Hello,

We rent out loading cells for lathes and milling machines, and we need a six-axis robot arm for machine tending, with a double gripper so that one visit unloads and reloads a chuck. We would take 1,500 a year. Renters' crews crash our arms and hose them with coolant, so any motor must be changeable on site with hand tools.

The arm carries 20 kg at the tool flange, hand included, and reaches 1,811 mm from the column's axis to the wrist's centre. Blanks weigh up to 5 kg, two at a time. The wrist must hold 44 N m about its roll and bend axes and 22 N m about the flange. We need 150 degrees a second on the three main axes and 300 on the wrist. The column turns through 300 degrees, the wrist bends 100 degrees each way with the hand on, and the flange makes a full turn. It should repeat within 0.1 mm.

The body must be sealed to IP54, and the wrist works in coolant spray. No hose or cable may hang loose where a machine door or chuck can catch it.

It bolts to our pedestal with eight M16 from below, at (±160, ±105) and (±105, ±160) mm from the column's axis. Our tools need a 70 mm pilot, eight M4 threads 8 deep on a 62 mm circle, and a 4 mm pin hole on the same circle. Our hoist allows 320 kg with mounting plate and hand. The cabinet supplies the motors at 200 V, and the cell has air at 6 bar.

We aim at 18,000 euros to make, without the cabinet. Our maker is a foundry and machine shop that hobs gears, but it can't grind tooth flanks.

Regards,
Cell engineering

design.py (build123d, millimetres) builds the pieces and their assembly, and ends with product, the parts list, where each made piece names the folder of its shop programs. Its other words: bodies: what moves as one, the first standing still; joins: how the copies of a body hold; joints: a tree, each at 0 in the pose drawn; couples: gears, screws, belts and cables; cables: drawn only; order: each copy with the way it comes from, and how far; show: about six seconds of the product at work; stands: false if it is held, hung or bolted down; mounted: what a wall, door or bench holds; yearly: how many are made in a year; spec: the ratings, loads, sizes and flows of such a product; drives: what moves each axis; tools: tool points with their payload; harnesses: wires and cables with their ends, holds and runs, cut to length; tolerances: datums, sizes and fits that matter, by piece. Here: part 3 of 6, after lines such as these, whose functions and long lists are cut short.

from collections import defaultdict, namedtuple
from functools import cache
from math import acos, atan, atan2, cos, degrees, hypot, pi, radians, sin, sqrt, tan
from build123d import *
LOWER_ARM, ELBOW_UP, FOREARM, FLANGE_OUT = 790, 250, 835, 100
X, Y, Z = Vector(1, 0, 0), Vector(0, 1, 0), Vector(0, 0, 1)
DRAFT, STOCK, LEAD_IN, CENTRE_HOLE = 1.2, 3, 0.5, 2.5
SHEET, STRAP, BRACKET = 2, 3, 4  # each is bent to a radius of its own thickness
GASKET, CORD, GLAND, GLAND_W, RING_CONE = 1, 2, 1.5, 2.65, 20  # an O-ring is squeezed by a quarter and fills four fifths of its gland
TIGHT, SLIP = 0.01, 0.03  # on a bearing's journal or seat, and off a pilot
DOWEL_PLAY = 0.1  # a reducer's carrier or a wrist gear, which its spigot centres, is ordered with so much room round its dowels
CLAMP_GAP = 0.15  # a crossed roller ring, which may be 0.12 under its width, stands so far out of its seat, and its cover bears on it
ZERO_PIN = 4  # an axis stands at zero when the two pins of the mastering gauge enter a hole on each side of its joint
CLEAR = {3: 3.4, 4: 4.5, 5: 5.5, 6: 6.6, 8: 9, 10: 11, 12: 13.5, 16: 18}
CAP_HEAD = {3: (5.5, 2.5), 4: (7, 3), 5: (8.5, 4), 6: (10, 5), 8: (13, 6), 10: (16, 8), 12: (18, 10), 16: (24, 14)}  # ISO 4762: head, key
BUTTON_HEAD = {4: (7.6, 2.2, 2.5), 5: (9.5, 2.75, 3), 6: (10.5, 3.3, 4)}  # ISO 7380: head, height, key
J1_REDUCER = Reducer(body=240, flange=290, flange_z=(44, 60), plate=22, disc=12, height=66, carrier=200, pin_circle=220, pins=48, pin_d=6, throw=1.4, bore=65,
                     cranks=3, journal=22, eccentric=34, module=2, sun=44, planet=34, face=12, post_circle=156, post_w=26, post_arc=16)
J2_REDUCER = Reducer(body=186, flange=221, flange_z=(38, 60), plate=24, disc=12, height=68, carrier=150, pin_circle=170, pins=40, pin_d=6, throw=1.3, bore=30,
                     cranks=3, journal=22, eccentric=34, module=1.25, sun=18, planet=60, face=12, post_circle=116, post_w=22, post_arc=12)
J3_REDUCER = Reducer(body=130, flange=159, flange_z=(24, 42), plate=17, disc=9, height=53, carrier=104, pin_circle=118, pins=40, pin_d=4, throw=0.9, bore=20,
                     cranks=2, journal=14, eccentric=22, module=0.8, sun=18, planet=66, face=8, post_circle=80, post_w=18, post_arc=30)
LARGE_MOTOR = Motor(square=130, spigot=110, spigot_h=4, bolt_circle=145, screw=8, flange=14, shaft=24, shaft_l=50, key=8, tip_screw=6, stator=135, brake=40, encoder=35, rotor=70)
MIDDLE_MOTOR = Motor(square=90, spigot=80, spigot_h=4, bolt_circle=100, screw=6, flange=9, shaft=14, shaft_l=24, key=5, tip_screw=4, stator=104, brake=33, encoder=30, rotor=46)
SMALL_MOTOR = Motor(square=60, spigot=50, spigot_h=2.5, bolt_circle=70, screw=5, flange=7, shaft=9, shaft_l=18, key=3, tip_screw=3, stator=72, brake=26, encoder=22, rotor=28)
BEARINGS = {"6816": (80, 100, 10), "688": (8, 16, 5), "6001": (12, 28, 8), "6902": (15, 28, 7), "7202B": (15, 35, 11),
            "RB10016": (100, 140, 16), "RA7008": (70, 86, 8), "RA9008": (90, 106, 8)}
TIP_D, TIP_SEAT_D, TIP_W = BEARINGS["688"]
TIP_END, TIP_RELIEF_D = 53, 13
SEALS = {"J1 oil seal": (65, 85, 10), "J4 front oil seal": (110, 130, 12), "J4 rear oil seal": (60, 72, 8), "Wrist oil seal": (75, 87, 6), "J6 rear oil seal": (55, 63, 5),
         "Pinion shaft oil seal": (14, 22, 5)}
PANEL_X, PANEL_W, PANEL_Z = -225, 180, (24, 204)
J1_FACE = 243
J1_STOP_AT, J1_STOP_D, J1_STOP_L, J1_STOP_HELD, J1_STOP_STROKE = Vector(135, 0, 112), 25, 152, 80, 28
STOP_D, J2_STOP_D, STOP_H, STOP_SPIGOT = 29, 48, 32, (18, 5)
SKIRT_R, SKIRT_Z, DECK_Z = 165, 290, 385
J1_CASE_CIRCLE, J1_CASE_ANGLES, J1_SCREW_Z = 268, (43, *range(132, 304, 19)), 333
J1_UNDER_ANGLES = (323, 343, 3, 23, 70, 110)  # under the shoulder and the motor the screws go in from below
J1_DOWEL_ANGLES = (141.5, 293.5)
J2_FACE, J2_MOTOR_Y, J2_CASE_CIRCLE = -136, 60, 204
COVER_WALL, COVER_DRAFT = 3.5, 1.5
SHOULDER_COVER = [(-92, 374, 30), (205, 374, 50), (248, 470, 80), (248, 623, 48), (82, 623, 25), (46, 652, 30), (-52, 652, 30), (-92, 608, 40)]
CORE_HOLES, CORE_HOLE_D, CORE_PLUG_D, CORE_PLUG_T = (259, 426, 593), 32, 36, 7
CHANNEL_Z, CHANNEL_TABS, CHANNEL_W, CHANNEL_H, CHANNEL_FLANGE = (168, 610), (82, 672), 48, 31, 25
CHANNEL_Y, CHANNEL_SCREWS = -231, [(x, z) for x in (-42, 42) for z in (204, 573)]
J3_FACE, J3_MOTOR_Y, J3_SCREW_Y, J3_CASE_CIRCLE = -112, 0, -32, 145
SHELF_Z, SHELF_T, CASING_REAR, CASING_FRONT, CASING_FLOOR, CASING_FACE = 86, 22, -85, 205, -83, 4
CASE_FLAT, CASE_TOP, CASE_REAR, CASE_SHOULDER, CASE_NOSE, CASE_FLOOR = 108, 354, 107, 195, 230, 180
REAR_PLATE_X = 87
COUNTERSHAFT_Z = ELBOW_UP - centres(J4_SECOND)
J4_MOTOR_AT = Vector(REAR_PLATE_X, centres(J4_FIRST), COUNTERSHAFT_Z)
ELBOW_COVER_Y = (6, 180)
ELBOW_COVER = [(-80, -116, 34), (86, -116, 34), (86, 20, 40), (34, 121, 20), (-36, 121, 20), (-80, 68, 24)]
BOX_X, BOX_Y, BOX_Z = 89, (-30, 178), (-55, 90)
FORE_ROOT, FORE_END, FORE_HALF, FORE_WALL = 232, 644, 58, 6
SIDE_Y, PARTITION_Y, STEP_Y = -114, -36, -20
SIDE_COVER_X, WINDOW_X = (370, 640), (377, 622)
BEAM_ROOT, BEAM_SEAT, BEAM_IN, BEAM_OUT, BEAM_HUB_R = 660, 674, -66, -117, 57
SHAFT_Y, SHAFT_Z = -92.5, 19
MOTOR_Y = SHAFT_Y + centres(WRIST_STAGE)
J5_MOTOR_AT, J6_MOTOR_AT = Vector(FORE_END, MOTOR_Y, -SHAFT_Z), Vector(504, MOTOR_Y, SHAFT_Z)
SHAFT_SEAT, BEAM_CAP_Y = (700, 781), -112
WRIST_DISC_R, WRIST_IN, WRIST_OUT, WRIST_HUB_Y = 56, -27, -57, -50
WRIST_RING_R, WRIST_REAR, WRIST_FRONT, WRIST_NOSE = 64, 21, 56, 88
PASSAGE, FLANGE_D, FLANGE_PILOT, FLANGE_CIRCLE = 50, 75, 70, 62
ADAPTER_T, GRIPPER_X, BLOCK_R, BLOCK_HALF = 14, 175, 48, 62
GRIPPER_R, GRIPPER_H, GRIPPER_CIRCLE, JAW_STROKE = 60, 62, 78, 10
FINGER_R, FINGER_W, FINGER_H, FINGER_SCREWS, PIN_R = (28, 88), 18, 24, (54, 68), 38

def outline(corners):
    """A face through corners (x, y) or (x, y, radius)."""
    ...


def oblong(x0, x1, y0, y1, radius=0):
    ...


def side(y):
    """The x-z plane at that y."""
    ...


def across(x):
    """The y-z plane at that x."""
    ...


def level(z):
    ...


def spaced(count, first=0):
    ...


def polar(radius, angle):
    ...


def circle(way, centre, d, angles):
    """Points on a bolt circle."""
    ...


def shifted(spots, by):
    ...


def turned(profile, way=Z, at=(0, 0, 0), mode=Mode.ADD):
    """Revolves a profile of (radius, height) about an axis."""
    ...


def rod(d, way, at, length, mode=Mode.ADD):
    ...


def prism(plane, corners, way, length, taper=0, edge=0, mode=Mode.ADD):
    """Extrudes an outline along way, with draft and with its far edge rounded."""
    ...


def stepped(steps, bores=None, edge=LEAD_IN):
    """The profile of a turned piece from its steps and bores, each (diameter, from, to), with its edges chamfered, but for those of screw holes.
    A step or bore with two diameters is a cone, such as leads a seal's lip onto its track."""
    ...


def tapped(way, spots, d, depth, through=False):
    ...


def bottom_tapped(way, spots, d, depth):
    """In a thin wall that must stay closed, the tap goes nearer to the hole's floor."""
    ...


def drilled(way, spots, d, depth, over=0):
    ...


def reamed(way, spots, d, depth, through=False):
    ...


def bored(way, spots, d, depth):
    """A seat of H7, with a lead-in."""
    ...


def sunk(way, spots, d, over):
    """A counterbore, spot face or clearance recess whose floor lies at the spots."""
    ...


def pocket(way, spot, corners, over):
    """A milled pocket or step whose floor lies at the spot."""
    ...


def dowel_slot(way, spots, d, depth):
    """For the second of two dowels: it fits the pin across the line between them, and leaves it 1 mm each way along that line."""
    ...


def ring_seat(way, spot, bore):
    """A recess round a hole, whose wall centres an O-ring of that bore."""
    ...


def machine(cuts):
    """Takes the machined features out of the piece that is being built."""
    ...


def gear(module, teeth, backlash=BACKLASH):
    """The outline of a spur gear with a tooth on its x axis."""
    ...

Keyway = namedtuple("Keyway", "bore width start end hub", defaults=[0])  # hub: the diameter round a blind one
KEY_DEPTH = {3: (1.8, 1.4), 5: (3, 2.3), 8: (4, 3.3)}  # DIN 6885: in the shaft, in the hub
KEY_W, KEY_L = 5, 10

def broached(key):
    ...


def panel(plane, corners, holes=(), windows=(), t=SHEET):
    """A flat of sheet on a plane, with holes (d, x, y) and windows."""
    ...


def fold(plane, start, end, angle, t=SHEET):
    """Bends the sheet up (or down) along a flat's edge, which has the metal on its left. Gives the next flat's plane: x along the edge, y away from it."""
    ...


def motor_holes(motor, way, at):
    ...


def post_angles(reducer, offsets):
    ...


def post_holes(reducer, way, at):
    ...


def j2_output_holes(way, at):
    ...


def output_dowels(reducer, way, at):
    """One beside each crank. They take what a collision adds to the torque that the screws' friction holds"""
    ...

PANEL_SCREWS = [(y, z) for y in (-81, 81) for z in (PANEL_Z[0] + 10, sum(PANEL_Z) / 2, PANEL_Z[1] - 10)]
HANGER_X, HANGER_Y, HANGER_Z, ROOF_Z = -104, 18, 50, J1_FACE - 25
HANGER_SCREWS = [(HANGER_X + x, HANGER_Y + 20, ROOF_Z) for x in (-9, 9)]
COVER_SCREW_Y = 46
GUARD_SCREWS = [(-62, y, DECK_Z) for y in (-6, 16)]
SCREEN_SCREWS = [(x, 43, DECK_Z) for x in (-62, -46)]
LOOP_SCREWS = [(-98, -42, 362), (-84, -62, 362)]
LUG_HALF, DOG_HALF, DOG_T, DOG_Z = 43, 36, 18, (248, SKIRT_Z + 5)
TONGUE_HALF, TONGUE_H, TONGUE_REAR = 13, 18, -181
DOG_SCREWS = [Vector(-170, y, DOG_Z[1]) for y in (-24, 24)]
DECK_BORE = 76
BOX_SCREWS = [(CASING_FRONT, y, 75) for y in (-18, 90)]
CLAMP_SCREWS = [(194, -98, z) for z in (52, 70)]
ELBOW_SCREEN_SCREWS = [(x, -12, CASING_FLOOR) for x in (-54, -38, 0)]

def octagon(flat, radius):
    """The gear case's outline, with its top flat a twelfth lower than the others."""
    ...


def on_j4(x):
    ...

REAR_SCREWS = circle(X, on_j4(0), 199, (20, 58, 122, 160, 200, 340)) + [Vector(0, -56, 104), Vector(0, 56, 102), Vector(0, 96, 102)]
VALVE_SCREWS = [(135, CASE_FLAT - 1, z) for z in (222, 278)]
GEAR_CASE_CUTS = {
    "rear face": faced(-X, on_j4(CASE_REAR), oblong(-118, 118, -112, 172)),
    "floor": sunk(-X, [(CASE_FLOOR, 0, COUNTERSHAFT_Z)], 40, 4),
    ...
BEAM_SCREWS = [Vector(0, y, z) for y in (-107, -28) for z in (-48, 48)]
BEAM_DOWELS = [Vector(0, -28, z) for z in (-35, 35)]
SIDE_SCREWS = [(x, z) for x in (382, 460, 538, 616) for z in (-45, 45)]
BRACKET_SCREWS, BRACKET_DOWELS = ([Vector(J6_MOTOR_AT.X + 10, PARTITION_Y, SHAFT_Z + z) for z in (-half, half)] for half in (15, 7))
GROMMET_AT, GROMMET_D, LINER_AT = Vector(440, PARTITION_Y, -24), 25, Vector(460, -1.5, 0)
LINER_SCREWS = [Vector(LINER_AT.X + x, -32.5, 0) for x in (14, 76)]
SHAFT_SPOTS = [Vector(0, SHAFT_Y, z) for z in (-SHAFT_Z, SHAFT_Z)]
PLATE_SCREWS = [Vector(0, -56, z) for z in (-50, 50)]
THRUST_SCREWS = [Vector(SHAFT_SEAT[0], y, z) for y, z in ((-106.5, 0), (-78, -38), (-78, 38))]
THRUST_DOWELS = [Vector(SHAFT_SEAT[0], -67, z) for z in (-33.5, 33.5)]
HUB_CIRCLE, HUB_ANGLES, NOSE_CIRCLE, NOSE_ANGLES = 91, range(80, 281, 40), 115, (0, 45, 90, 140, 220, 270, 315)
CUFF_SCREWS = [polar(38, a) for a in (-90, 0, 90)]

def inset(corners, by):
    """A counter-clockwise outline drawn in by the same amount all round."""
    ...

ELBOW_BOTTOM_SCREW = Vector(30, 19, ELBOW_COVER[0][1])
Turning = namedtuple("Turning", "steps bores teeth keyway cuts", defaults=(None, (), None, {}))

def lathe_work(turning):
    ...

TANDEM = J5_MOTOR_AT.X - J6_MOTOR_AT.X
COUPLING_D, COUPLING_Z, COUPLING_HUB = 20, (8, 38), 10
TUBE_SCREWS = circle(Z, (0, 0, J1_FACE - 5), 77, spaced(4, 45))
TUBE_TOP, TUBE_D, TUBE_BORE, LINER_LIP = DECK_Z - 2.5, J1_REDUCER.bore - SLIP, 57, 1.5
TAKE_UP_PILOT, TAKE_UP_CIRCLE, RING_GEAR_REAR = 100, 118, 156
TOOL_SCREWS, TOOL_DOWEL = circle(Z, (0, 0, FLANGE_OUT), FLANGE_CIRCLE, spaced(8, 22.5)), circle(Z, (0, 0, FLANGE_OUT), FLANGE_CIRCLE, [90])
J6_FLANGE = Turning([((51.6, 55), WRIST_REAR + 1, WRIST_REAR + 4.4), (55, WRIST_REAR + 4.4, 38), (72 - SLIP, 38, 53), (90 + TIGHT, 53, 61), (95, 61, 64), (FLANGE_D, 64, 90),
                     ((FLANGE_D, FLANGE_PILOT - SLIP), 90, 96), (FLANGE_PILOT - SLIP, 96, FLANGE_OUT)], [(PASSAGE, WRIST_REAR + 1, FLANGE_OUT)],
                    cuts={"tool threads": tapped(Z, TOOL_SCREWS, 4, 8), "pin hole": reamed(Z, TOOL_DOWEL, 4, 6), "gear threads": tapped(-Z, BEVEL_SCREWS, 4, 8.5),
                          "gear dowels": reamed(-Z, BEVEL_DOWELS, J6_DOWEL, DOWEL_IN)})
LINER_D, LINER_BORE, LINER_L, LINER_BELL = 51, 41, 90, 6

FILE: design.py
CONDUIT_LINER = Turning([(LINER_D, 0, LINER_L)], [((LINER_BORE + LINER_BELL, LINER_BORE), 0, LINER_BELL), (LINER_BORE, LINER_BELL, LINER_L - LINER_BELL),
                                                  ((LINER_BORE, LINER_BORE + LINER_BELL), LINER_L - LINER_BELL, LINER_L)],
                        cuts={"threads": tapped(-X, [(-LINER_D / 2, 0, spot.X - LINER_AT.X) for spot in LINER_SCREWS], 4, 5.5, through=True)})
NOSE_SCREWS = circle(Z, (0, 0, WRIST_FRONT + 12), NOSE_CIRCLE, NOSE_ANGLES)
NOSE_FACE = WRIST_FRONT + CLAMP_GAP
NOSE_PROFILE = [(53.5, NOSE_FACE), (WRIST_RING_R, NOSE_FACE), (WRIST_RING_R, 76), (52, WRIST_NOSE), (44, WRIST_NOSE), (43.5, 87.5), (43.5, 82), (40, 82), (40, 78),
                (50.5, 76), (50.5, 61), (53, 61), (53, NOSE_FACE + LEAD_IN)]
# The relief lets the nose swing round the J5 retainer with 2 mm of air. J6's other zero hole is the flange's pin hole.
NOSE_CUTS = {"relief": pocket(-Z, Z * (WRIST_DISC_R + 2), oblong(WRIST_OUT - 24, WRIST_OUT + 0.5, -44, 44, 9.5), 2),
             "counterbores": sunk(Z, NOSE_SCREWS, 8, 20), "screw holes": drilled(Z, NOSE_SCREWS, CLEAR[4], 12), "zero hole": reamed(Z, [(0, 48, WRIST_NOSE)], ZERO_PIN, 5)}


def make_j6_flange():
    with BuildPart() as flange:
        lathe_work(J6_FLANGE)
    return flange.part


def make_conduit_liner():
    """The conduit slides through it, midway along the forearm; both mouths are belled"""
    with BuildPart() as liner:
        lathe_work(CONDUIT_LINER)
    return liner.part


def make_wrist_nose():
    with BuildPart() as nose:
        turned(NOSE_PROFILE)
        machine(NOSE_CUTS)
    return nose.part


# ================================================================ stops and plates
# The stops of J2 and J3 are steel posts, spigoted into their castings, in rubber buffers. They hold the drive's peak torque and an arm that sinks
# on a released brake; they have no stroke, so after a run-in at speed the reducer is inspected and the post replaced.
STOP_COLLAR, STOP_SEAT = 8, 22


def stop_post(d, core):
    pilot, depth = STOP_SPIGOT
    return Turning([(pilot - SLIP, -depth, 0), (d, 0, STOP_COLLAR), (core, STOP_COLLAR, STOP_H)], [(CLEAR[10], -depth, STOP_SEAT), (17, STOP_SEAT, STOP_H)])


J2_STOP, SMALL_STOP = stop_post(J2_STOP_D, 30), stop_post(STOP_D, 21)
J1_STOP = Turning([(J1_STOP_D, 0, J1_STOP_L)], cuts={"thread": tapped(-Z, [(0, 0, 0)], 8, 18)})


def make_j1_stop():
    """A pin of tempered steel, held in a deep socket and free to bend in the slot above it. It stands the drive's peak torque. Run into at full speed
    and reach, it bends by 27 mm at 35 to 44 kN, which takes up the arm's 1,000 J within the reducer's momentary limit; it is then replaced."""
    with BuildPart() as stop:
        lathe_work(J1_STOP)
    return stop.part


def make_buffer(stop):
    """Bonded to its post."""
    _, (d, *_), (core, low, high) = stop.steps
    with BuildPart() as buffer:
        turned(oblong(core / 2 + 0.05, d / 2, low, high))
    return buffer.part


def make_j2_stop():
    with BuildPart() as stop:
        lathe_work(J2_STOP)
    return stop.part


def make_small_stop():
    with BuildPart() as stop:
        lathe_work(SMALL_STOP)
    return stop.part


DOG_X, DOG_TOP, DOG_STEP = (-186, -124), DOG_Z[1] + TONGUE_H - 0.5, J1_FACE + J1_REDUCER.flange_z[0] - 1
DOG_OUTLINE = [(way * y, z, r) for way in (1, -1) for y, z, r in ((DOG_T / 2, DOG_Z[0], 1), (DOG_T / 2, 266, 9.5), (DOG_HALF, 284, 1), (DOG_HALF, DOG_TOP, 0.5))[::way]]
DOG_SEATS = shifted(DOG_SCREWS, Z * -12)
DOG_CUTS = {"flange step": pocket(Z, Z * DOG_STEP, oblong(-147, -112, -DOG_HALF - 12, DOG_HALF + 12, 9.5), DOG_TOP - DOG_STEP),
            **{f"{name} of the tongue": pocket(Z, Z * DOG_Z[1], oblong(*sides, 9.5), TONGUE_H)
               for name, sides in (("left", (-198, -135, TONGUE_HALF, 48)), ("right", (-198, -135, -48, -TONGUE_HALF)), ("rear", (-204, TONGUE_REAR, -26, 26)))},
            "counterbores": sunk(-Z, DOG_SEATS, 20, 16), "screw holes": drilled(-Z, DOG_SEATS, CLEAR[12], 12)}


def make_stop_dog():
    """Keyed by a deep tongue under the turret's lug. Its tooth meets the base's stop, flank on, just past each end of J1's travel."""
    with BuildPart() as dog:
        prism(across(DOG_X[0]), DOG_OUTLINE, X, DOG_X[1] - DOG_X[0])
        machine(DOG_CUTS)
    return dog.part


REAR_PLATE_T = CASE_REAR - REAR_PLATE_X
REAR_OUTLINE = [*octagon(CASE_FLAT, 14)[:5], (-70, 168, 14), (-70, SHELF_Z + 2, 8), (CASE_FLAT - 2, SHELF_Z + 2, 8), (CASE_FLAT - 2, 190)]
REAR_OUTLINE[0] = (CASE_FLAT - 2, REAR_OUTLINE[0][1] + 2, 14)
GUIDE_SCREWS = [(REAR_PLATE_X, y, 196) for y in (-52, 24)]

REAR_CUTS = {
    "spindle way": sunk(X, [on_j4(REAR_PLATE_X + 7)], 66, REAR_PLATE_T - 7),
    "countershaft seat": bored(X, [(CASE_REAR, 0, COUNTERSHAFT_Z)], BEARINGS["6001"][1], 8),
    "countershaft relief": sunk(X, [(CASE_REAR - 9, 0, COUNTERSHAFT_Z)], 23, 1),
    "dowels": reamed(X, circle(X, on_j4(CASE_REAR), 198, (0, 180)), 6, 9),
    "dowel slot": dowel_slot(X, GEAR_CASE_CUTS["plate dowels"].spots, 6, 9),
    "pinion way": drilled(X, [J4_MOTOR_AT + X * REAR_PLATE_T], 20, REAR_PLATE_T),
    "seal seat": bored(-X, [on_j4(REAR_PLATE_X)], *SEALS["J4 rear oil seal"][1:]),
    "motor seat": bored(-X, [J4_MOTOR_AT], SMALL_MOTOR.spigot, 3),
    "motor ring seat": ring_seat(-X, J4_MOTOR_AT + X * SMALL_MOTOR.spigot_h, 26),
    "motor threads": tapped(-X, motor_holes(SMALL_MOTOR, X, J4_MOTOR_AT) + GUIDE_SCREWS, 5, 10.5),
    "take-up ports": tapped(-X, circle(X, on_j4(REAR_PLATE_X), TAKE_UP_CIRCLE, (45, 112.5)), 10, REAR_PLATE_T, through=True),
    "counterbores": sunk(-X, shifted(REAR_SCREWS, X * (REAR_PLATE_X + 7)), 11, 7),
    "screw holes": drilled(-X, shifted(REAR_SCREWS, X * (REAR_PLATE_X + 7)), CLEAR[6], REAR_PLATE_T - 7),
}


def make_rear_plate():
    with BuildPart() as plate:
        prism(across(REAR_PLATE_X), REAR_OUTLINE, X, REAR_PLATE_T)
        machine(REAR_CUTS)
    return plate.part


GEAR_PLATE_T = BEAM_ROOT - FORE_END
GEAR_PLATE_OUTLINE = [(BEAM_OUT, -FORE_HALF, 9), (STEP_Y - 1, -FORE_HALF, 5), (STEP_Y - 1, -19, 10), (-27, -9, 14), (-27, 9, 14), (STEP_Y - 1, 19, 10), (STEP_Y - 1, FORE_HALF, 5), (BEAM_OUT, FORE_HALF, 9)]
PINION_SEAT = J6_MOTOR_AT + X * (TANDEM + GEAR_PLATE_T)
GEAR_PLATE_CUTS = {
    "motor seat": bored(-X, [J5_MOTOR_AT], SMALL_MOTOR.spigot, 3),
    "motor ring seat": ring_seat(-X, J5_MOTOR_AT + X * SMALL_MOTOR.spigot_h, 26),
    "seal seat": bored(-X, [J6_MOTOR_AT + X * TANDEM], *SEALS["Pinion shaft oil seal"][1:]),
    "pinion ways": drilled(-X, [J5_MOTOR_AT, J6_MOTOR_AT + X * TANDEM], 20, GEAR_PLATE_T),
    "motor threads": tapped(-X, motor_holes(SMALL_MOTOR, X, J5_MOTOR_AT), 5, 10.5),
    "beam screw holes": drilled(-X, shifted(BEAM_SCREWS, X * FORE_END), CLEAR[6], GEAR_PLATE_T),
    "dowels": reamed(-X, shifted(BEAM_DOWELS, X * FORE_END), 6, GEAR_PLATE_T, through=True),
    "counterbores": sunk(-X, shifted(PLATE_SCREWS, X * (FORE_END + 8)), 8, 8),
    "screw holes": drilled(-X, shifted(PLATE_SCREWS, X * (FORE_END + 8)), CLEAR[4], 8),
    "pinion shaft seat": bored(X, [PINION_SEAT], *BEARINGS["6902"][1:]),
    "keeper thread": bottom_tapped(X, [PINION_SEAT - Y * 21], 6, 12),
}


def make_gear_plate():
    with BuildPart() as plate:
        prism(across(FORE_END), GEAR_PLATE_OUTLINE, X, GEAR_PLATE_T)
        machine(GEAR_PLATE_CUTS)
    return plate.part


THRUST_PLATE_T = 8
THRUST_OUTLINE = [(y, way * z, 9.5) for way in (-1, 1) for y, z in ((-112.5, 26.5), (-88, 44.4), (-66.3, 44.4), (-57.6, 29.8))[::-way]]
TIP_SEATS = [Vector(SHAFT_SEAT[0] - THRUST_PLATE_T, MOTOR_Y, z) for z in (-SHAFT_Z, SHAFT_Z)]
THRUST_WAYS = {"hub ways": drilled(X, shifted(SHAFT_SPOTS, X * SHAFT_SEAT[0]), 25, THRUST_PLATE_T)}
THRUST_CUTS = {"pinion bearing seats": bored(-X, TIP_SEATS, TIP_SEAT_D - TIGHT, TIP_W), "reliefs": drilled(-X, TIP_SEATS, TIP_RELIEF_D, THRUST_PLATE_T),
               "screw holes": drilled(-X, shifted(THRUST_SCREWS, X * -THRUST_PLATE_T), CLEAR[5], THRUST_PLATE_T),
               "dowels": reamed(-X, shifted(THRUST_DOWELS, X * -THRUST_PLATE_T), 6, THRUST_PLATE_T, through=True)}


def make_thrust_plate():
    """Shuts both hypoid pinions' bearings into the beam and preloads them, and carries the tips of the two motor pinions"""
    with BuildPart() as plate:
        prism(across(SHAFT_SEAT[0] - THRUST_PLATE_T), THRUST_OUTLINE, X, THRUST_PLATE_T)
        machine(THRUST_WAYS | THRUST_CUTS)
    return plate.part


MOTOR_BLOCK_T, MOTOR_BLOCK_H = 18, 62
MOTOR_BLOCK_OUTLINE = [(PARTITION_Y - MOTOR_BLOCK_H, -11, 3), (PARTITION_Y, -11, 2), (PARTITION_Y, 38), (PARTITION_Y - 4, 48.5, 3), (PARTITION_Y - MOTOR_BLOCK_H, 48.5, 3)]
MOTOR_BLOCK_CUTS = {
    "motor seat": bored(-X, [J6_MOTOR_AT], SMALL_MOTOR.spigot, 3),
    "shaft way": drilled(-X, [J6_MOTOR_AT], COUPLING_D + 2, MOTOR_BLOCK_T),
    "motor threads": tapped(-X, motor_holes(SMALL_MOTOR, X, J6_MOTOR_AT), 5, 10.5),
    "counterbores": sunk(-Y, shifted(BRACKET_SCREWS, Y * -42), 9, MOTOR_BLOCK_H - 42),
    "screw holes": drilled(Y, BRACKET_SCREWS, CLEAR[5], 42),
    "dowels": reamed(Y, BRACKET_DOWELS, 4 + TIGHT, 4),
}


def make_motor_block():
    with BuildPart() as block:
        prism(across(J6_MOTOR_AT.X), MOTOR_BLOCK_OUTLINE, X, MOTOR_BLOCK_T)
        machine(MOTOR_BLOCK_CUTS)
    return block.part


SIDE_COVER_T, SIDE_OUTLINE = 3, oblong(*SIDE_COVER_X, -52, 52, 8)
Gasket = namedtuple("Gasket", "plane corners window holes")  # drawn as cut; its screws squeeze it by a fifth
SIDE_GASKET = Gasket(side(SIDE_Y), SIDE_OUTLINE, oblong(*WINDOW_X, -39.5, 39.5, 10), [(CLEAR[4], *at) for at in SIDE_SCREWS])


def make_side_gasket():
    with BuildPart() as gasket:
        panel(SIDE_GASKET.plane, SIDE_GASKET.corners, SIDE_GASKET.holes, [SIDE_GASKET.window], GASKET)
    return gasket.part


def make_side_cover():
    with BuildPart() as cover:
        panel(side(SIDE_Y - GASKET), SIDE_OUTLINE, SIDE_GASKET.holes, t=SIDE_COVER_T)
    return cover.part


DECK_TIE, BUNDLE_D, GROMMET_FOOT = Vector(0, 0, 404), 25, TUBE_TOP + LINER_LIP + 1
DECK_GROMMET = [(BUNDLE_D / 2, GROMMET_FOOT), (TUBE_D / 2 + 2, GROMMET_FOOT), (TUBE_D / 2 + 2, DECK_Z - 4.5), (DECK_BORE / 2 - 0.3, DECK_Z - 4.5), (DECK_BORE / 2 + 0.3, DECK_Z - 3.5),
                (DECK_BORE / 2 + 0.3, DECK_Z + 3), (BUNDLE_D / 2, DECK_Z + 7)]


def make_deck_grommet():
    """Roofs the cable tube and sheds splashes onto the deck. It is slit at assembly and grips the bundle, whose cables are potted
    into one round plug at this place"""
    with BuildPart() as grommet:
        turned(DECK_GROMMET)
    return grommet.part


CONDUIT_D, CUFF_T, CUFF_BORE = 40, 6, 39.4  # the cuff pinches the soft conduit


def make_conduit_cuff():
    with BuildPart() as cuff:
        with BuildSketch(across(WRIST_REAR - CUFF_T)):
            add(outline([(-25, -30, 6), (-6, -46, 8), (24, -46, 30), (47, -18, 30), (47, 18, 30), (24, 46, 30), (-6, 46, 8), (-25, 30, 6)]))
            Circle(CUFF_BORE / 2, mode=Mode.SUBTRACT)
            with Locations(CUFF_SCREWS):
                Circle(CLEAR[4] / 2, mode=Mode.SUBTRACT)
        extrude(amount=CUFF_T)
    return cuff.part


# ================================================================ sheet metal
OUTSIDE = 2 * SHEET  # the outer radius of a bend


def tie_slots(x, y, apart):
    """Two slots for a cable tie round a bundle that runs along the flat's y."""
    return [oblong(x + off - 2, x + off + 2, y - 5, y + 5, 1) for off in (-apart / 2, apart / 2)]


def make_cable_cover():
    half, (low, high) = CHANNEL_W / 2 - STRAP, CHANNEL_Z
    with BuildPart() as cover:
        top = side(CHANNEL_Y - CHANNEL_H)
        right = [(half + 7, CHANNEL_TABS[0], 8), (half + 7, low - 22, 8), (half - 0.5, low - 14), (half - 0.5, low), (half, low),
                 (half, high), (half - 0.5, high), (half - 0.5, high + 6), (half + 7, high + 12, 8), (half + 7, CHANNEL_TABS[1], 8)]
        slots = [slot for z in (CHANNEL_TABS[0] + 25, low + 70, (low + high) / 2, high - 70, CHANNEL_TABS[1] - 25) for slot in tie_slots(0, z, 24)]
        spare = [(CLEAR[4], x, z) for x in (-21, 21) for z in (CHANNEL_TABS[0] + 10, CHANNEL_TABS[0] + 42, CHANNEL_TABS[1] - 38, CHANNEL_TABS[1] - 10)]
        panel(top, right + [(-x, *rest) for x, *rest in right[::-1]], spare, slots, STRAP)
        for start, end in (((half, low), (half, high)), ((-half, high), (-half, low))):
            wall, height = fold(top, start, end, -90, STRAP), CHANNEL_H - 3 * STRAP
            panel(wall, oblong(0, high - low, 0, height), t=STRAP)
            flange = fold(wall, (high - low, height), (0, height), 90, STRAP)
            holes = [(CLEAR[8], abs(z - end[1]), x - CHANNEL_W / 2 - 2 * STRAP) for x, z in CHANNEL_SCREWS if x > 0]
            holes += [(CLEAR[5], along + (18 if along < (high - low) / 2 else -18), out) for _, along, out in holes]
            panel(flange, [(0, 0), (high - low, 0), (high - low, CHANNEL_FLANGE, 6), (0, CHANNEL_FLANGE, 6)], holes, t=STRAP)
    return cover.part


def make_cable_hanger():
    """Holds the harness in the base, well below the turret's clamp"""
    rear, front, top = HANGER_X - 18, HANGER_X + 18, ROOF_Z - 2 * BRACKET
    with BuildPart() as hanger:
        leg = side(HANGER_Y + BRACKET)
        slots = [oblong(HANGER_X - 5, HANGER_X + 5, HANGER_Z + z - 2, HANGER_Z + z + 2, 1) for z in (-12, 12)]
        panel(leg, [(rear, HANGER_Z - 20, 5), (front, HANGER_Z - 20, 5), (front, top), (rear, top)], windows=slots, t=BRACKET)
        foot = fold(leg, (front, top), (rear, top), -90, BRACKET)
        panel(foot, [(0, 0), (36, 0), (36, 20, 5), (0, 20, 5)], [(CLEAR[6], x - rear, y - HANGER_Y - 2 * BRACKET) for x, y, _ in HANGER_SCREWS], t=BRACKET)
    return hanger.part


GUARD_X, GUARD_Y, GUARD_KNEE = -46, (-44, -19, 27), 496  # y: hood's edge, leg's edges


def make_cable_guard():
    (hood, near, far), low = GUARD_Y, DECK_Z + 2 * BRACKET
    with BuildPart() as guard:
        leg = across(GUARD_X)
        panel(leg, [(near, low), (far, low), (far, GUARD_KNEE), (hood, GUARD_KNEE), (hood, GUARD_KNEE - 6, 3), (near, GUARD_KNEE - 12, 8)], t=BRACKET)
        foot = fold(leg, (near, low), (far, low), -90, BRACKET)
        panel(foot, [(0, 0), (far - near, 0), (far - near, 21, 4), (0, 21, 4)], [(CLEAR[6], far - y, GUARD_X - BRACKET - x) for x, y, _ in GUARD_SCREWS], t=BRACKET)
        slope = fold(leg, (far, GUARD_KNEE), (hood, GUARD_KNEE), 30, BRACKET)
        panel(slope, oblong(0, far - hood, 0, 48), t=BRACKET)
        top = fold(slope, (far - hood, 48), (0, 48), 60, BRACKET)
        panel(top, oblong(0, far - hood, 0, 46), t=BRACKET)
        cheek = fold(top, (0, 46), (0, 5), 90, BRACKET)
        panel(cheek, [(0, 0), (41, 0), (41, 36, 4), (-20, 42, 4), (-20, 32, 4)], t=BRACKET)
    return guard.part


SCREEN_Y, SCREEN_REAR, SCREEN_TOP = 31, -84, 644
CLINCH = {4: (5.4, 7.9), 5: (6.4, 8.7)}  # self-clinching nuts: hole, body
SCREEN_CUTS = {"top nut hole": drilled(Z, [(0, COVER_SCREW_Y - 6, SCREEN_TOP + OUTSIDE)], CLINCH[5][0], SHEET),
               "rear nut hole": drilled(-X, [(SCREEN_REAR - OUTSIDE, COVER_SCREW_Y - 6, 420)], CLINCH[5][0], SHEET)}


def make_motor_screen():
    low, tip = DECK_Z + OUTSIDE, BUNDLE_D / 2 - 1
    with BuildPart() as screen:
        wall = side(SCREEN_Y)
        brow = inset(SHOULDER_COVER, COVER_WALL + 2)[4:]
        top, rear = brow[1][1], brow[3][0]
        panel(wall, [(-72, low), (-36, low), (-36, low + 4), (tip, low + 4), (tip, low + 26), (-44, low + 26, 8), (-44, 500, 8), (54, 500, 4), (54, 572, 60), (104, brow[0][1], 2), *brow[:2],
                     (17, top), (17, SCREEN_TOP - 3), (14, SCREEN_TOP - 3), (14, SCREEN_TOP), (-14, SCREEN_TOP), (-14, SCREEN_TOP - 3), (-17, SCREEN_TOP - 3), (-17, top), *brow[2:],
                     (rear, 437), (SCREEN_REAR + 3, 437), (SCREEN_REAR + 3, 434), (SCREEN_REAR, 434), (SCREEN_REAR, 406), (-72, 406)])
        middle = SCREEN_Y - OUTSIDE
        panel(fold(wall, (tip, low + 4), (tip, low + 26), 90), [(0, 0), (22, 0), (22, middle + 20, 4), (0, middle + 20, 4)],
              windows=[oblong(6, 16, middle + off - 2, middle + off + 2, 1) for off in (-11, 11)])
        foot = fold(wall, (-72, low), (-36, low), -90)
        panel(foot, [(0, 0), (36, 0), (36, 19, 4), (0, 19, 4)], [(CLEAR[6], -36 - x, y - SCREEN_Y - SHEET) for x, y, _ in SCREEN_SCREWS])
        for start, end in (((14, SCREEN_TOP), (-14, SCREEN_TOP)), ((SCREEN_REAR, 434), (SCREEN_REAR, 406))):
            panel(fold(wall, start, end, -90), [(0, 0), (28, 0), (28, 14, 4), (0, 14, 4)])
        machine(SCREEN_CUTS)
    return screen.part


ELBOW_SCREEN_Y, ELBOW_SCREEN_GAP = ELBOW_COVER_Y[0] + 3, COVER_WALL + 1
ELBOW_SCREEN_CUTS = {"nut hole": drilled(-Z, [ELBOW_BOTTOM_SCREW + Z * ELBOW_SCREEN_GAP], CLINCH[5][0], SHEET)}


def make_elbow_screen():
    """Closes the elbow cover's mouth below the casing, and takes the cover's lowest screw."""
    (rear, floor, corner), (front, *_) = inset(ELBOW_COVER, ELBOW_SCREEN_GAP)[:2]
    top, knee, tab, (left, right) = CASING_FLOOR - OUTSIDE, floor + OUTSIDE, ELBOW_BOTTOM_SCREW.X, (-62, 8)
    with BuildPart() as screen:
        wall = side(ELBOW_SCREEN_Y)
        panel(wall, [(rear, floor, corner), (tab - 13, floor), (tab - 13, knee + 3), (tab - 10, knee + 3), (tab - 10, knee), (tab + 10, knee), (tab + 10, knee + 3), (tab + 13, knee + 3),
                     (tab + 13, floor), (front, floor, corner), (front, -44, 3), (66, -44, 3), (34, top + 7, 10), (right + 3, top + 7), (right + 3, top - 3), (right, top - 3), (right, top),
                     (left, top), (left, top - 3), (left - 3, top - 3), (left - 3, top + 7), (rear, top + 7)])
        flange = fold(wall, (right, top), (left, top), 90)
        panel(flange, [(0, 0), (right - left, 0), (right - left, 25, 4), (0, 25, 4)], [(CLEAR[5], x - left, ELBOW_SCREEN_Y - OUTSIDE - y) for x, y, _ in ELBOW_SCREEN_SCREWS])
        panel(fold(wall, (tab - 10, knee), (tab + 10, knee), -90), [(0, 0), (20, 0), (20, 16, 4), (0, 16, 4)])
        machine(ELBOW_SCREEN_CUTS)
    return screen.part


LOOP_X, LOOP_KNEE, LOOP_DROP = -91, -125, 35


def make_loop_bracket():
    with BuildPart() as bracket:
        foot = level(LOOP_SCREWS[0][2])
        panel(foot, [(LOOP_X - 17, LOOP_KNEE), (LOOP_X + 16, LOOP_KNEE), (LOOP_X + 16, -33, 8), (LOOP_X - 17, -33, 5)], [(CLEAR[6], x, y) for x, y, _ in LOOP_SCREWS], t=BRACKET)
        tongue = fold(foot, (LOOP_X - 17, LOOP_KNEE), (LOOP_X + 16, LOOP_KNEE), -LOOP_DROP, BRACKET)
        panel(tongue, [(0, 0), (33, 0), (33, 26, 5), (0, 26, 5)], windows=tie_slots(16.5, 16, 20), t=BRACKET)
    return bracket.part


ELBOW_KNEE, ELBOW_TIE_Z = 220, 100


def make_elbow_bracket():
    with BuildPart() as bracket:
        foot = side(CLAMP_SCREWS[0][1])
        low, high = ELBOW_TIE_Z - 19, ELBOW_TIE_Z + 19
        panel(foot, [(184, 42, 5), (206, 42, 8), (ELBOW_KNEE, low - 6, 4), (ELBOW_KNEE, low), (ELBOW_KNEE, high), (208, high, 4), (208, 80, 3), (184, 80, 5)],
              [(CLEAR[6], x, z) for x, _, z in CLAMP_SCREWS], t=STRAP)
        tongue = fold(foot, (ELBOW_KNEE, low), (ELBOW_KNEE, high), 90, STRAP)
        panel(tongue, [(0, 0), (38, 0), (38, 24, 5), (0, 24, 5)], windows=tie_slots(19, 13, 24), t=STRAP)
    return bracket.part


GUIDE_TIE, GUIDE_Y, GUIDE_REAR = Vector(-60, 0, 236), (-43, 16), -80
WRIST_SOCKETS = {f"{axis} {line}": Vector(GUIDE_REAR, y + aside, z) for axis, y in (("J5", -34), ("J6", 2)) for line, aside, z in (("power", 0, 166), ("encoder", -18, 147))}


def make_wire_guide():
    """Carries the sockets at which the forearm's harness parts from the arm's, and leads it into the hollow of J4"""
    (right, left), knee, length = GUIDE_Y, GUIDE_TIE.Z - 16, REAR_PLATE_X - GUIDE_REAR - 4 * BRACKET
    width = left - right
    with BuildPart() as guide:
        foot = across(REAR_PLATE_X - BRACKET)
        panel(foot, [(right - 17, 187, 4), (left + 16, 187, 4), (left + 16, 205, 4), (left, 208, 3), (left, knee), (right, knee), (right, 208, 3), (right - 17, 205, 4)],
              [(CLEAR[5], y, z) for _, y, z in GUIDE_SCREWS], t=BRACKET)
        tongue = fold(foot, (left, knee), (right, knee), -90, BRACKET)
        panel(tongue, oblong(0, width, 0, length), windows=tie_slots(-right, REAR_PLATE_X - 2 * BRACKET - GUIDE_TIE.X, 16) + [oblong(12, width - 12, 16, length - 32, 6)], t=BRACKET)
        apron = fold(tongue, (width, length), (0, length), -90, BRACKET)
        panel(apron, [(0, 0), (width, 0), (width, 87, 5), (-23, 87, 5), (-23, 60, 5), (-5, 42, 5), (0, 20, 5)], [(16.2, at.Y - right, knee - at.Z) for at in WRIST_SOCKETS.values()], t=BRACKET)
    return guide.part


TOOL_SOCKET_AT, AIR_OUTLET_AT = Vector(108, BOX_Y[1], 44), Vector(108, BOX_Y[1], 4)


def make_junction_box():
    low, high, left, depth = BOX_Z[0] + OUTSIDE, BOX_Z[1] - OUTSIDE, BOX_Y[1] - OUTSIDE, CASING_FRONT - SHEET - BOX_X
    with BuildPart() as box:
        front = across(CASING_FRONT)
        panel(front, [(BOX_Y[0], low), (left, low), (left, high), (BOX_Y[0], high, 3), (BOX_Y[0], 62, 3), (44, 62, 12), (44, 4, 12), (BOX_Y[0], 4, 3)],
              [(CLEAR[5], y, z) for _, y, z in BOX_SCREWS])
        for start, end in (((BOX_Y[0], low), (left - 1, low)), ((left - 1, high), (117, high))):
            panel(fold(front, start, end, -90), oblong(0, abs(end[0] - start[0]), 0, depth))
        end_wall = fold(front, (left, low + 1), (left, high - 1), -90)
        panel(end_wall, oblong(0, high - low - 2, 0, depth), [(d, high - 1 - at.Z, CASING_FRONT - SHEET - at.X) for d, at in ((16.2, TOOL_SOCKET_AT), (14.2, AIR_OUTLET_AT))])
    return box.part


POWER_SOCKET_AT, SIGNAL_SOCKET_AT, USER_SOCKET_AT, AIR_INLET_AT, BATTERY_AT, BOARD_AT = (-48, 114), (-6, 51), (26, 51), (55, 51), (32, 112), (32, 138)
POWER_SCREWS = [(POWER_SOCKET_AT[0] + y, POWER_SOCKET_AT[1] + z) for y in (-16, 16) for z in (-65, 65)]  # housing size 24 B
BATTERY_SCREWS = [(BATTERY_AT[0] + y, BATTERY_AT[1] - 36) for y in (-26, 26)]
BOARD_W, BOARD_H, BOARD_T, BOARD_HOLES = 70, 96, 1.6, [(x, y) for x in (-30, 30) for y in (-43, 43)]
STANDOFF_D, STANDOFF_H = 4.2, 10
PANEL_OUTLINE = oblong(-PANEL_W / 2, PANEL_W / 2, *PANEL_Z, 6)
PANEL_GASKET = Gasket(across(PANEL_X), PANEL_OUTLINE, oblong(-71, 71, PANEL_Z[0] + 12, PANEL_Z[1] - 12, 10), [(CLEAR[5], *at) for at in PANEL_SCREWS])


def make_panel_gasket():
    with BuildPart() as gasket:
        panel(PANEL_GASKET.plane, PANEL_GASKET.corners, PANEL_GASKET.holes, [PANEL_GASKET.window], GASKET)
    return gasket.part


def make_connector_panel():
    holes = PANEL_GASKET.holes + [(CLEAR[4], *at) for at in BATTERY_SCREWS] + [(CLINCH[4][0], *at) for at in POWER_SCREWS]
    holes += [(STANDOFF_D, BOARD_AT[0] + x, BOARD_AT[1] + y) for x, y in BOARD_HOLES]
    holes += [(20.2, *SIGNAL_SOCKET_AT), (16.2, *USER_SOCKET_AT), (14.2, *AIR_INLET_AT), (10, BATTERY_AT[0], BATTERY_AT[1] - 36)]
    y, z = POWER_SOCKET_AT
    with BuildPart() as plate:
        panel(across(PANEL_X - SHEET), PANEL_OUTLINE, holes, [oblong(y - 17.5, y + 17.5, z - 56.5, z + 56.5, 2)])
    return plate.part


def make_encoder_board():
    """Gathers the six encoder lines and feeds them from the backup cells."""
    with BuildPart() as board:
        with BuildSketch():
            Rectangle(BOARD_W, BOARD_H)
            with Locations(BOARD_HOLES):
                Circle(1.6, mode=Mode.SUBTRACT)
        extrude(amount=BOARD_T)
    return board.part


VALVE_Y = CASE_FLAT - 1 + BRACKET
HOSE_TIE = Vector(-88, VALVE_Y + 7, 253)
GAUGE_SCREWS, ISLAND_SCREWS = [(72, z) for z in (218, 286)], [(x, 250) for x in (-18, 40)]


def make_valve_plate():
    holes = [(CLEAR[6], x, z) for x, _, z in VALVE_SCREWS] + [(CLEAR[5], *at) for at in GAUGE_SCREWS + ISLAND_SCREWS]
    with BuildPart() as plate:
        panel(side(VALVE_Y), [(-36, 206, 5), (148, 206, 5), (148, 298, 5), (-36, 298, 5), (-36, 266, 8), (HOSE_TIE.X - 10, 266, 5), (HOSE_TIE.X - 10, 240, 5), (-36, 240, 8)], holes,
              [oblong(HOSE_TIE.X - 4, HOSE_TIE.X + 4, HOSE_TIE.Z + z - 2, HOSE_TIE.Z + z + 2, 1) for z in (-6, 6)], BRACKET)
    return plate.part


# ================================================================ hand
BLOCK_X = FLANGE_OUT + ADAPTER_T
BLOCK_SCREWS = [(y, z) for y in (-35, 35) for z in (-24, 24)]
TOOL_ADAPTER = Turning([(98, FLANGE_OUT - 3, BLOCK_X), (48 - SLIP, BLOCK_X, BLOCK_X + 3)], [(FLANGE_PILOT, FLANGE_OUT - 3, FLANGE_OUT), (40, FLANGE_OUT, BLOCK_X + 3)],
                       cuts={"counterbores": sunk(Z, shifted(TOOL_SCREWS, Z * 9.5), 8, 4.5), "screw holes": drilled(Z, shifted(TOOL_SCREWS, Z * 9.5), CLEAR[4], 9.5),
                             "pin hole": reamed(Z, shifted(TOOL_DOWEL, Z * ADAPTER_T), 4, ADAPTER_T, through=True),
                             "block threads": tapped(Z, [(y, z, BLOCK_X) for y, z in BLOCK_SCREWS], 6, ADAPTER_T + 3, through=True)})


def make_tool_adapter():
    with BuildPart() as adapter:
        lathe_work(TOOL_ADAPTER)
    return adapter.part


BLOCK_OUTLINE = [(BLOCK_X, -BLOCK_R, 4), (GRIPPER_X + BLOCK_R, -BLOCK_R, 40), (GRIPPER_X + BLOCK_R, BLOCK_R, 40), (BLOCK_X, BLOCK_R, 4)]
BLOCK_SEAT, BLOCK_HOLLOW = BLOCK_X + 48, 56
# Four more cells of the extrusion, clear of the screws and threads
BLOCK_CELLS = [[(x, way * y, 2) for x, y in cell] for way in (1, -1) for cell in ([(119, 7), (143, 7), (157, 28), (119, 28)], [(206, 8), (219, 8), (214, 26), (196, 25)])]
BLOCK_CUTS = {
    **{f"gripper {n} seat": bored(way, [X * GRIPPER_X + way * BLOCK_HALF], 60, 4) for n, way in (("A", Z), ("B", -Z))},
    **{f"gripper {n} threads": tapped(way, circle(way, X * GRIPPER_X + way * BLOCK_HALF, GRIPPER_CIRCLE, spaced(3, 60)), 6, 14) for n, way in (("A", Z), ("B", -Z))},
    "adapter seat": bored(-X, [X * BLOCK_X], 48, 4),
    "hose way": sunk(-X, [X * (GRIPPER_X - 16)], 40, GRIPPER_X - 20 - BLOCK_X),
    "screw holes": drilled(-X, [(BLOCK_X, y, z) for y, z in BLOCK_SCREWS], CLEAR[6], BLOCK_SEAT - BLOCK_X),
    "counterbores": sunk(X, [(BLOCK_SEAT, y, z) for y, z in BLOCK_SCREWS], 11, 56),
    "pusher thread": tapped(X, [X * (GRIPPER_X + BLOCK_R)], 8, 22, through=True),
    "hose port": drilled(Y, [(GRIPPER_X - 8, BLOCK_R, 0)], 22, 34),
}


def make_hand_block():
    with BuildPart() as block:
        prism(level(-BLOCK_HALF), BLOCK_OUTLINE, Z, 2 * BLOCK_HALF)
        rod(BLOCK_HOLLOW, Z, (GRIPPER_X, 0, -BLOCK_HALF), 2 * BLOCK_HALF, Mode.SUBTRACT)
        for cell in BLOCK_CELLS:
            prism(level(-BLOCK_HALF), cell, Z, 2 * BLOCK_HALF, mode=Mode.SUBTRACT)
        machine(BLOCK_CUTS)
    return block.part


PUSHER_THREAD = 14
PUSHER = Turning([(8, -PUSHER_THREAD, -3), (6, -3, 0), (15, 0, 45), (12, 45, 88)],
                 cuts={f"spanner flat {k}": pocket(way, way * 6.5 + Z * 14, oblong(-14, 14, -6, 6, 3.5), 2) for k, way in ((1, X), (2, -X))})


def make_pusher():
    with BuildPart() as pusher:
        lathe_work(PUSHER)
    return pusher.part


FINGER_OUTLINE = [(FINGER_R[0], -5, 3), (FINGER_R[0] + 8, -FINGER_W / 2, 5), (FINGER_R[1], -FINGER_W / 2, 2), (FINGER_R[1], FINGER_W / 2, 2), (FINGER_R[0] + 8, FINGER_W / 2, 5), (FINGER_R[0], 5, 3)]
FINGER_SEAT = FINGER_H - 7
FINGER_CUTS = {"counterbores": sunk(Z, [(x, 0, FINGER_SEAT) for x in FINGER_SCREWS], 11, 7),
               "screw holes": drilled(Z, [(x, 0, FINGER_SEAT) for x in FINGER_SCREWS], CLEAR[6], FINGER_SEAT),
               "pin thread": tapped(Z, [(PIN_R, 0, FINGER_H)], 6, 14)}
GRIP_PIN = Turning([(15, 0, 36)], [(CLEAR[6], 0, 29), (10.5, 29, 36)])


def make_finger():
    with BuildPart() as finger:
        extrude(outline(FINGER_OUTLINE), FINGER_H)
        machine(FINGER_CUTS)
    return finger.part


def make_grip_pin():
    with BuildPart() as pin:
        lathe_work(GRIP_PIN)
    return pin.part


# ================================================================ bought: fasteners, bearings and seals
def hex_socket(key, top, depth):
    prism(level(top), [polar(key / sqrt(3), a) for a in spaced(6)], -Z, depth, mode=Mode.SUBTRACT)


def make_cap_screw(d, length):
    head, key = CAP_HEAD[d]
    with BuildPart() as screw:
        turned([(0, -length), (d / 2, -length), (d / 2, 0), (head / 2, 0), (head / 2, 0.9 * d), (head / 2 - 0.1 * d, d), (0, d)])
        hex_socket(key, d, 0.55 * d)
    return screw.part


def make_button_screw(d, length):
    head, height, key = BUTTON_HEAD[d]
    with BuildPart() as screw:
        turned([(0, -length), (d / 2, -length), (d / 2, 0), (head / 2, 0), (head / 2, 0.2 * height), (0.4 * head, 0.7 * height), (d / 2, height), (0, height)])
        hex_socket(key, height, 0.6 * height)
    return screw.part


def make_set_screw(d, length):
    with BuildPart() as screw:
        rod(d, -Z, (0, 0, 0), length)
        hex_socket(d / 2, 0, 2)
    return screw.part


def make_plug():
    with BuildPart() as plug:
        turned(stepped([(10, -6, 0), (15, 0, 3)]))
        hex_socket(5, 3, 5)
    return plug.part


def make_ring(bore, d, length):
    """A washer, or with no bore a dowel."""
    with BuildPart() as ring:
        turned(oblong(bore / 2, d / 2, 0, length))
    return ring.part


def make_key():
    with BuildPart() as key:
        prism(across(-KEY_DEPTH[KEY_W][0]), oblong(-KEY_W / 2 - TIGHT, KEY_W / 2 + TIGHT, 0, KEY_L), X, KEY_W)
    return key.part


def make_inner_ring(bore, d, width):
    """With the rolling elements, which are drawn as one ring"""
    r, wall = bore / 2, (d - bore) / 2
    with BuildPart() as ring:
        turned([(r, 0), (r + 0.3 * wall, 0), (r + 0.3 * wall, 0.3 * width), (r + 0.6 * wall, 0.3 * width), (r + 0.85 * wall - 0.04, 0.5 * width),
                (r + 0.6 * wall, 0.7 * width), (r + 0.3 * wall, 0.7 * width), (r + 0.3 * wall, width), (r, width)])
    return ring.part


def make_outer_ring(bore, d, width):
    r, wall = bore / 2, (d - bore) / 2
    with BuildPart() as ring:
        turned([(d / 2, 0), (d / 2, width), (r + 0.7 * wall, width), (r + 0.7 * wall, 0.62 * width), (r + 0.85 * wall, 0.5 * width), (r + 0.7 * wall, 0.38 * width), (r + 0.7 * wall, 0)])
    return ring.part


def make_seal(bore, d, width):
    """Drawn as moulded: the lip smaller than its shaft, the rubber jacket larger than its bore."""
    r, wall = bore / 2, (d - bore) / 8
    lip = r - 0.4 * wall
    with BuildPart() as seal:
        turned([(r + wall, 0), (d / 2 + 0.12, 0), (d / 2 + 0.12, width), (d / 2 - wall, width), (d / 2 - wall, 0.3 * width), (r + 1.6 * wall, 0.3 * width), (r + wall, 0.85 * width), (lip, 0.85 * width), (lip, 0.6 * width)])
    return seal.part


def make_o_ring(bore):
    with BuildPart() as ring:
        Torus((bore + CORD) / 2, CORD / 2)
    return ring.part


def make_clinch_nut(d):
    hole, body = CLINCH[d]
    with BuildPart() as nut:
        turned([(d / 2, -0.9), (hole / 2, -0.9), (hole / 2, 0), (body / 2, 0), (body / 2, 2), (d / 2, 2)])
    return nut.part


def make_core_plug():
    with BuildPart() as plug:
        turned(stepped([(CORE_PLUG_D + 0.4, -CORE_PLUG_T, 0)]))
        rod(CORE_PLUG_D - 4, Z, Z * -CORE_PLUG_T, CORE_PLUG_T - 2, Mode.SUBTRACT)
    return plug.part

def make_grommet():
    with BuildPart() as grommet:
        turned(stepped([(GROMMET_D + 4, -7.5, -5.5), (GROMMET_D, -5.5, 0), (GROMMET_D + 4, 0, 2)], [(11.5, -7.5, 2)]))
    return grommet.part


def make_coupling():
    """Two slit clamping hubs and the elastomer spider between them, drawn as one piece without their screws"""
    (start, end), bore = COUPLING_Z, SMALL_MOTOR.shaft - 0.02
    near, far = start + COUPLING_HUB, end - COUPLING_HUB
    with BuildPart() as coupling:
        turned(stepped([(COUPLING_D, start, near), (COUPLING_D - 1, near, far), (COUPLING_D, far, end)], [(bore, start, end)]))
        broached(Keyway(SMALL_MOTOR.shaft, SMALL_MOTOR.key, start, near))
        for z in (start, far):
            prism(level(z), oblong(-COUPLING_D, 0, -0.5, 0.5), Z, COUPLING_HUB, mode=Mode.SUBTRACT)
    return coupling.part


# ================================================================ bought: cycloidal reducers
def crank_spots(reducer):
    return circle(Z, (0, 0, 0), reducer.module * (reducer.sun + reducer.planet), spaced(reducer.cranks))


def disc_levels(reducer):
    """Where the two discs and the carrier's end plate begin."""
    return reducer.plate + 1, reducer.plate + reducer.disc + 1.5, reducer.plate + 2 * reducer.disc + 2.5


def posts(reducer, play=0):
    with BuildSketch() as sketch:
        for angle in post_angles(reducer, [0]):
            arc = Edge.make_three_point_arc(*[polar(reducer.post_circle / 2, angle + way * reducer.post_arc) for way in (-1, 0, 1)])
            SlotArc(arc, reducer.post_w + 2 * play)
    return sketch.sketch


def flange_holes(reducer, d, angles):
    return circle(Z, (0, 0, reducer.flange_z[1]), d, angles)


CASE_CUTS = {J1_REDUCER: {"flange": tapped(Z, flange_holes(J1_REDUCER, J1_CASE_CIRCLE, J1_CASE_ANGLES), 10, 16, through=True),
                          "under screws": drilled(Z, flange_holes(J1_REDUCER, J1_CASE_CIRCLE, J1_UNDER_ANGLES), CLEAR[10], 16),
                          "dowels": reamed(Z, flange_holes(J1_REDUCER, J1_CASE_CIRCLE, J1_DOWEL_ANGLES), 8, 10)},
             J2_REDUCER: {"flange": drilled(Z, flange_holes(J2_REDUCER, J2_CASE_CIRCLE, spaced(12, 15)), CLEAR[8], 22)},
             J3_REDUCER: {"flange": tapped(Z, flange_holes(J3_REDUCER, J3_CASE_CIRCLE, spaced(12, 15)), 6, 18, through=True)}}
CARRIER_CUTS = {J1_REDUCER: {"output": tapped(-Z, post_holes(J1_REDUCER, Z, (0, 0, 0)), 12, 23),
                             "bearing seat": bored(Z, [Z * J1_REDUCER.height], BEARINGS["6816"][1], 10), "relief": sunk(Z, [Z * 53], 94, 4),
                             "tube": tapped(-Z, shifted(TUBE_SCREWS, Z * (5 - J1_FACE)), 5, 10)},
                J2_REDUCER: {"output": tapped(-Z, j2_output_holes(Z, (0, 0, 0)), 10, 17), "dowels": reamed(-Z, output_dowels(J2_REDUCER, Z, (0, 0, 0)), 12 + DOWEL_PLAY, 16)},
                J3_REDUCER: {"posts": drilled(Z, post_holes(J3_REDUCER, Z, Z * J3_REDUCER.height), CLEAR[10], J3_REDUCER.height),
                             "dowels": reamed(-Z, output_dowels(J3_REDUCER, Z, (0, 0, 0)), 12 + DOWEL_PLAY, 11)}}


def make_reducer_case(reducer):
    low, high = reducer.flange_z
    with BuildPart() as case:
        turned(stepped([(reducer.body - SLIP, 5, low), (reducer.flange, low, high), (reducer.body - SLIP, high, reducer.height)], [(reducer.pin_circle, 5, reducer.height)]))
        with BuildSketch(level(disc_levels(reducer)[0])), PolarLocations(reducer.pin_circle / 2, reducer.pins):
            Circle(reducer.pin_d / 2)
        extrude(amount=2 * reducer.disc + 0.5)
        machine(CASE_CUTS[reducer])
    return case.part


def make_carrier(reducer):
    end_plate = disc_levels(reducer)[2]
    with BuildPart() as carrier:
        turned(stepped([(reducer.carrier - SLIP, 0, reducer.plate)], [(reducer.bore, 0, reducer.plate)]))
        extrude(level(reducer.plate) * posts(reducer), end_plate - reducer.plate, dir=Z)
        turned(oblong(reducer.bore / 2 + 1, (reducer.carrier - SLIP) / 2, end_plate, reducer.height))
        for spot in crank_spots(reducer):
            rod(reducer.journal + 0.06, Z, spot + Z * 4, reducer.height, Mode.SUBTRACT)
        machine(CARRIER_CUTS[reducer])
    return carrier.part


def main_bearing_width(reducer):
    return (reducer.plate - 5) / 2 + 1


def make_main_bearing(reducer):
    return make_ring(reducer.carrier + SLIP, reducer.pin_circle, main_bearing_width(reducer))


def make_reducer_seal(reducer):
    return make_seal(reducer.carrier - SLIP, reducer.pin_circle, main_bearing_width(reducer) - 3)


def make_crank(reducer):
    """Two opposed eccentrics under a planet gear."""
    first, second, end_plate = disc_levels(reducer)
    with BuildPart() as crank:
        rod(reducer.journal, Z, Z * 4.1, reducer.height - 2.1)
        for z, way in ((first, 1), (second, -1)):
            rod(reducer.eccentric, Z, (0, way * reducer.throw, z), reducer.disc)
        for z in (first - 0.9, end_plate - 0.9):
            rod(reducer.eccentric + 6, Z, Z * z, 0.8)
        extrude(level(reducer.height + 1.2) * gear(reducer.module, reducer.planet), reducer.face, dir=Z)
    return crank.part


def make_cycloid_disc(reducer):
    """One lobe fewer than the case has pins."""
    radius, throw, pins, lobes = reducer.pin_circle / 2, reducer.throw, reducer.pins, reducer.pins - 1
    points = []
    for t in spaced(10 * lobes):
        pin, wobble = Vector(polar(radius, t + 90)), Vector(polar(throw, pins * t + 90))
        points.append(pin - wobble - (pin - wobble * pins).normalized() * (reducer.pin_d / 2 + 0.15))
    rim_wire = Wire([Edge.make_three_point_arc(points[k - 2], points[k - 1], points[k]) for k in range(0, len(points), 2)])
    with BuildPart() as wheel:
        extrude(Face(rim_wire), reducer.disc, dir=Z)
        extrude(posts(reducer, throw + 0.4), reducer.disc, dir=Z, mode=Mode.SUBTRACT)
        rod(reducer.bore + 6, Z, (0, 0, 0), reducer.disc, Mode.SUBTRACT)
        for spot in crank_spots(reducer):
            rod(reducer.eccentric + 0.06, Z, spot, reducer.disc, Mode.SUBTRACT)
    return wheel.part


# ================================================================ bought: servo motors
def motor_section(motor):
    half, corner = motor.square / 2 - motor.square // 40, motor.bolt_circle / sqrt(2) - 1.3 * motor.screw - motor.square / 2
    return [(x * a, y * b, 2) for x, y in ((1, 1), (-1, 1), (-1, -1), (1, -1)) for a, b in ((half, corner), (corner, half))[::x * y]]


def motor_bearing(motor):
    return motor.shaft + 3, 2 * motor.shaft + 6, motor.flange


def motor_sockets(motor):
    """Mouth, way out and diameter of the power socket and of the encoder socket."""
    back, flat = -motor.stator - motor.brake - motor.encoder, motor.square / 2
    if motor is LARGE_MOTOR:
        return (Vector(-34, flat + 8, -motor.stator - 20), Z, 26), (Vector(16, flat + 10, -motor.stator - 20), Z, 16)
    if motor is MIDDLE_MOTOR:
        return (Vector(flat + 6, -18, 14 - motor.stator), X, 20), (Vector(flat + 6, -18, back + motor.encoder + 12), X, 16)
    return (Vector(12, -8, back - 2), -Z, 15), (Vector(-12, -8, back - 2), -Z, 15)


def socket(motor, which):
    mouth, out, d = motor_sockets(motor)[which]
    rod(d, -out, mouth, 4 if motor is SMALL_MOTOR else 20)
    if motor is LARGE_MOTOR:
        rod(min(d - 4, 18), -Y, mouth - Z * 10, 34)
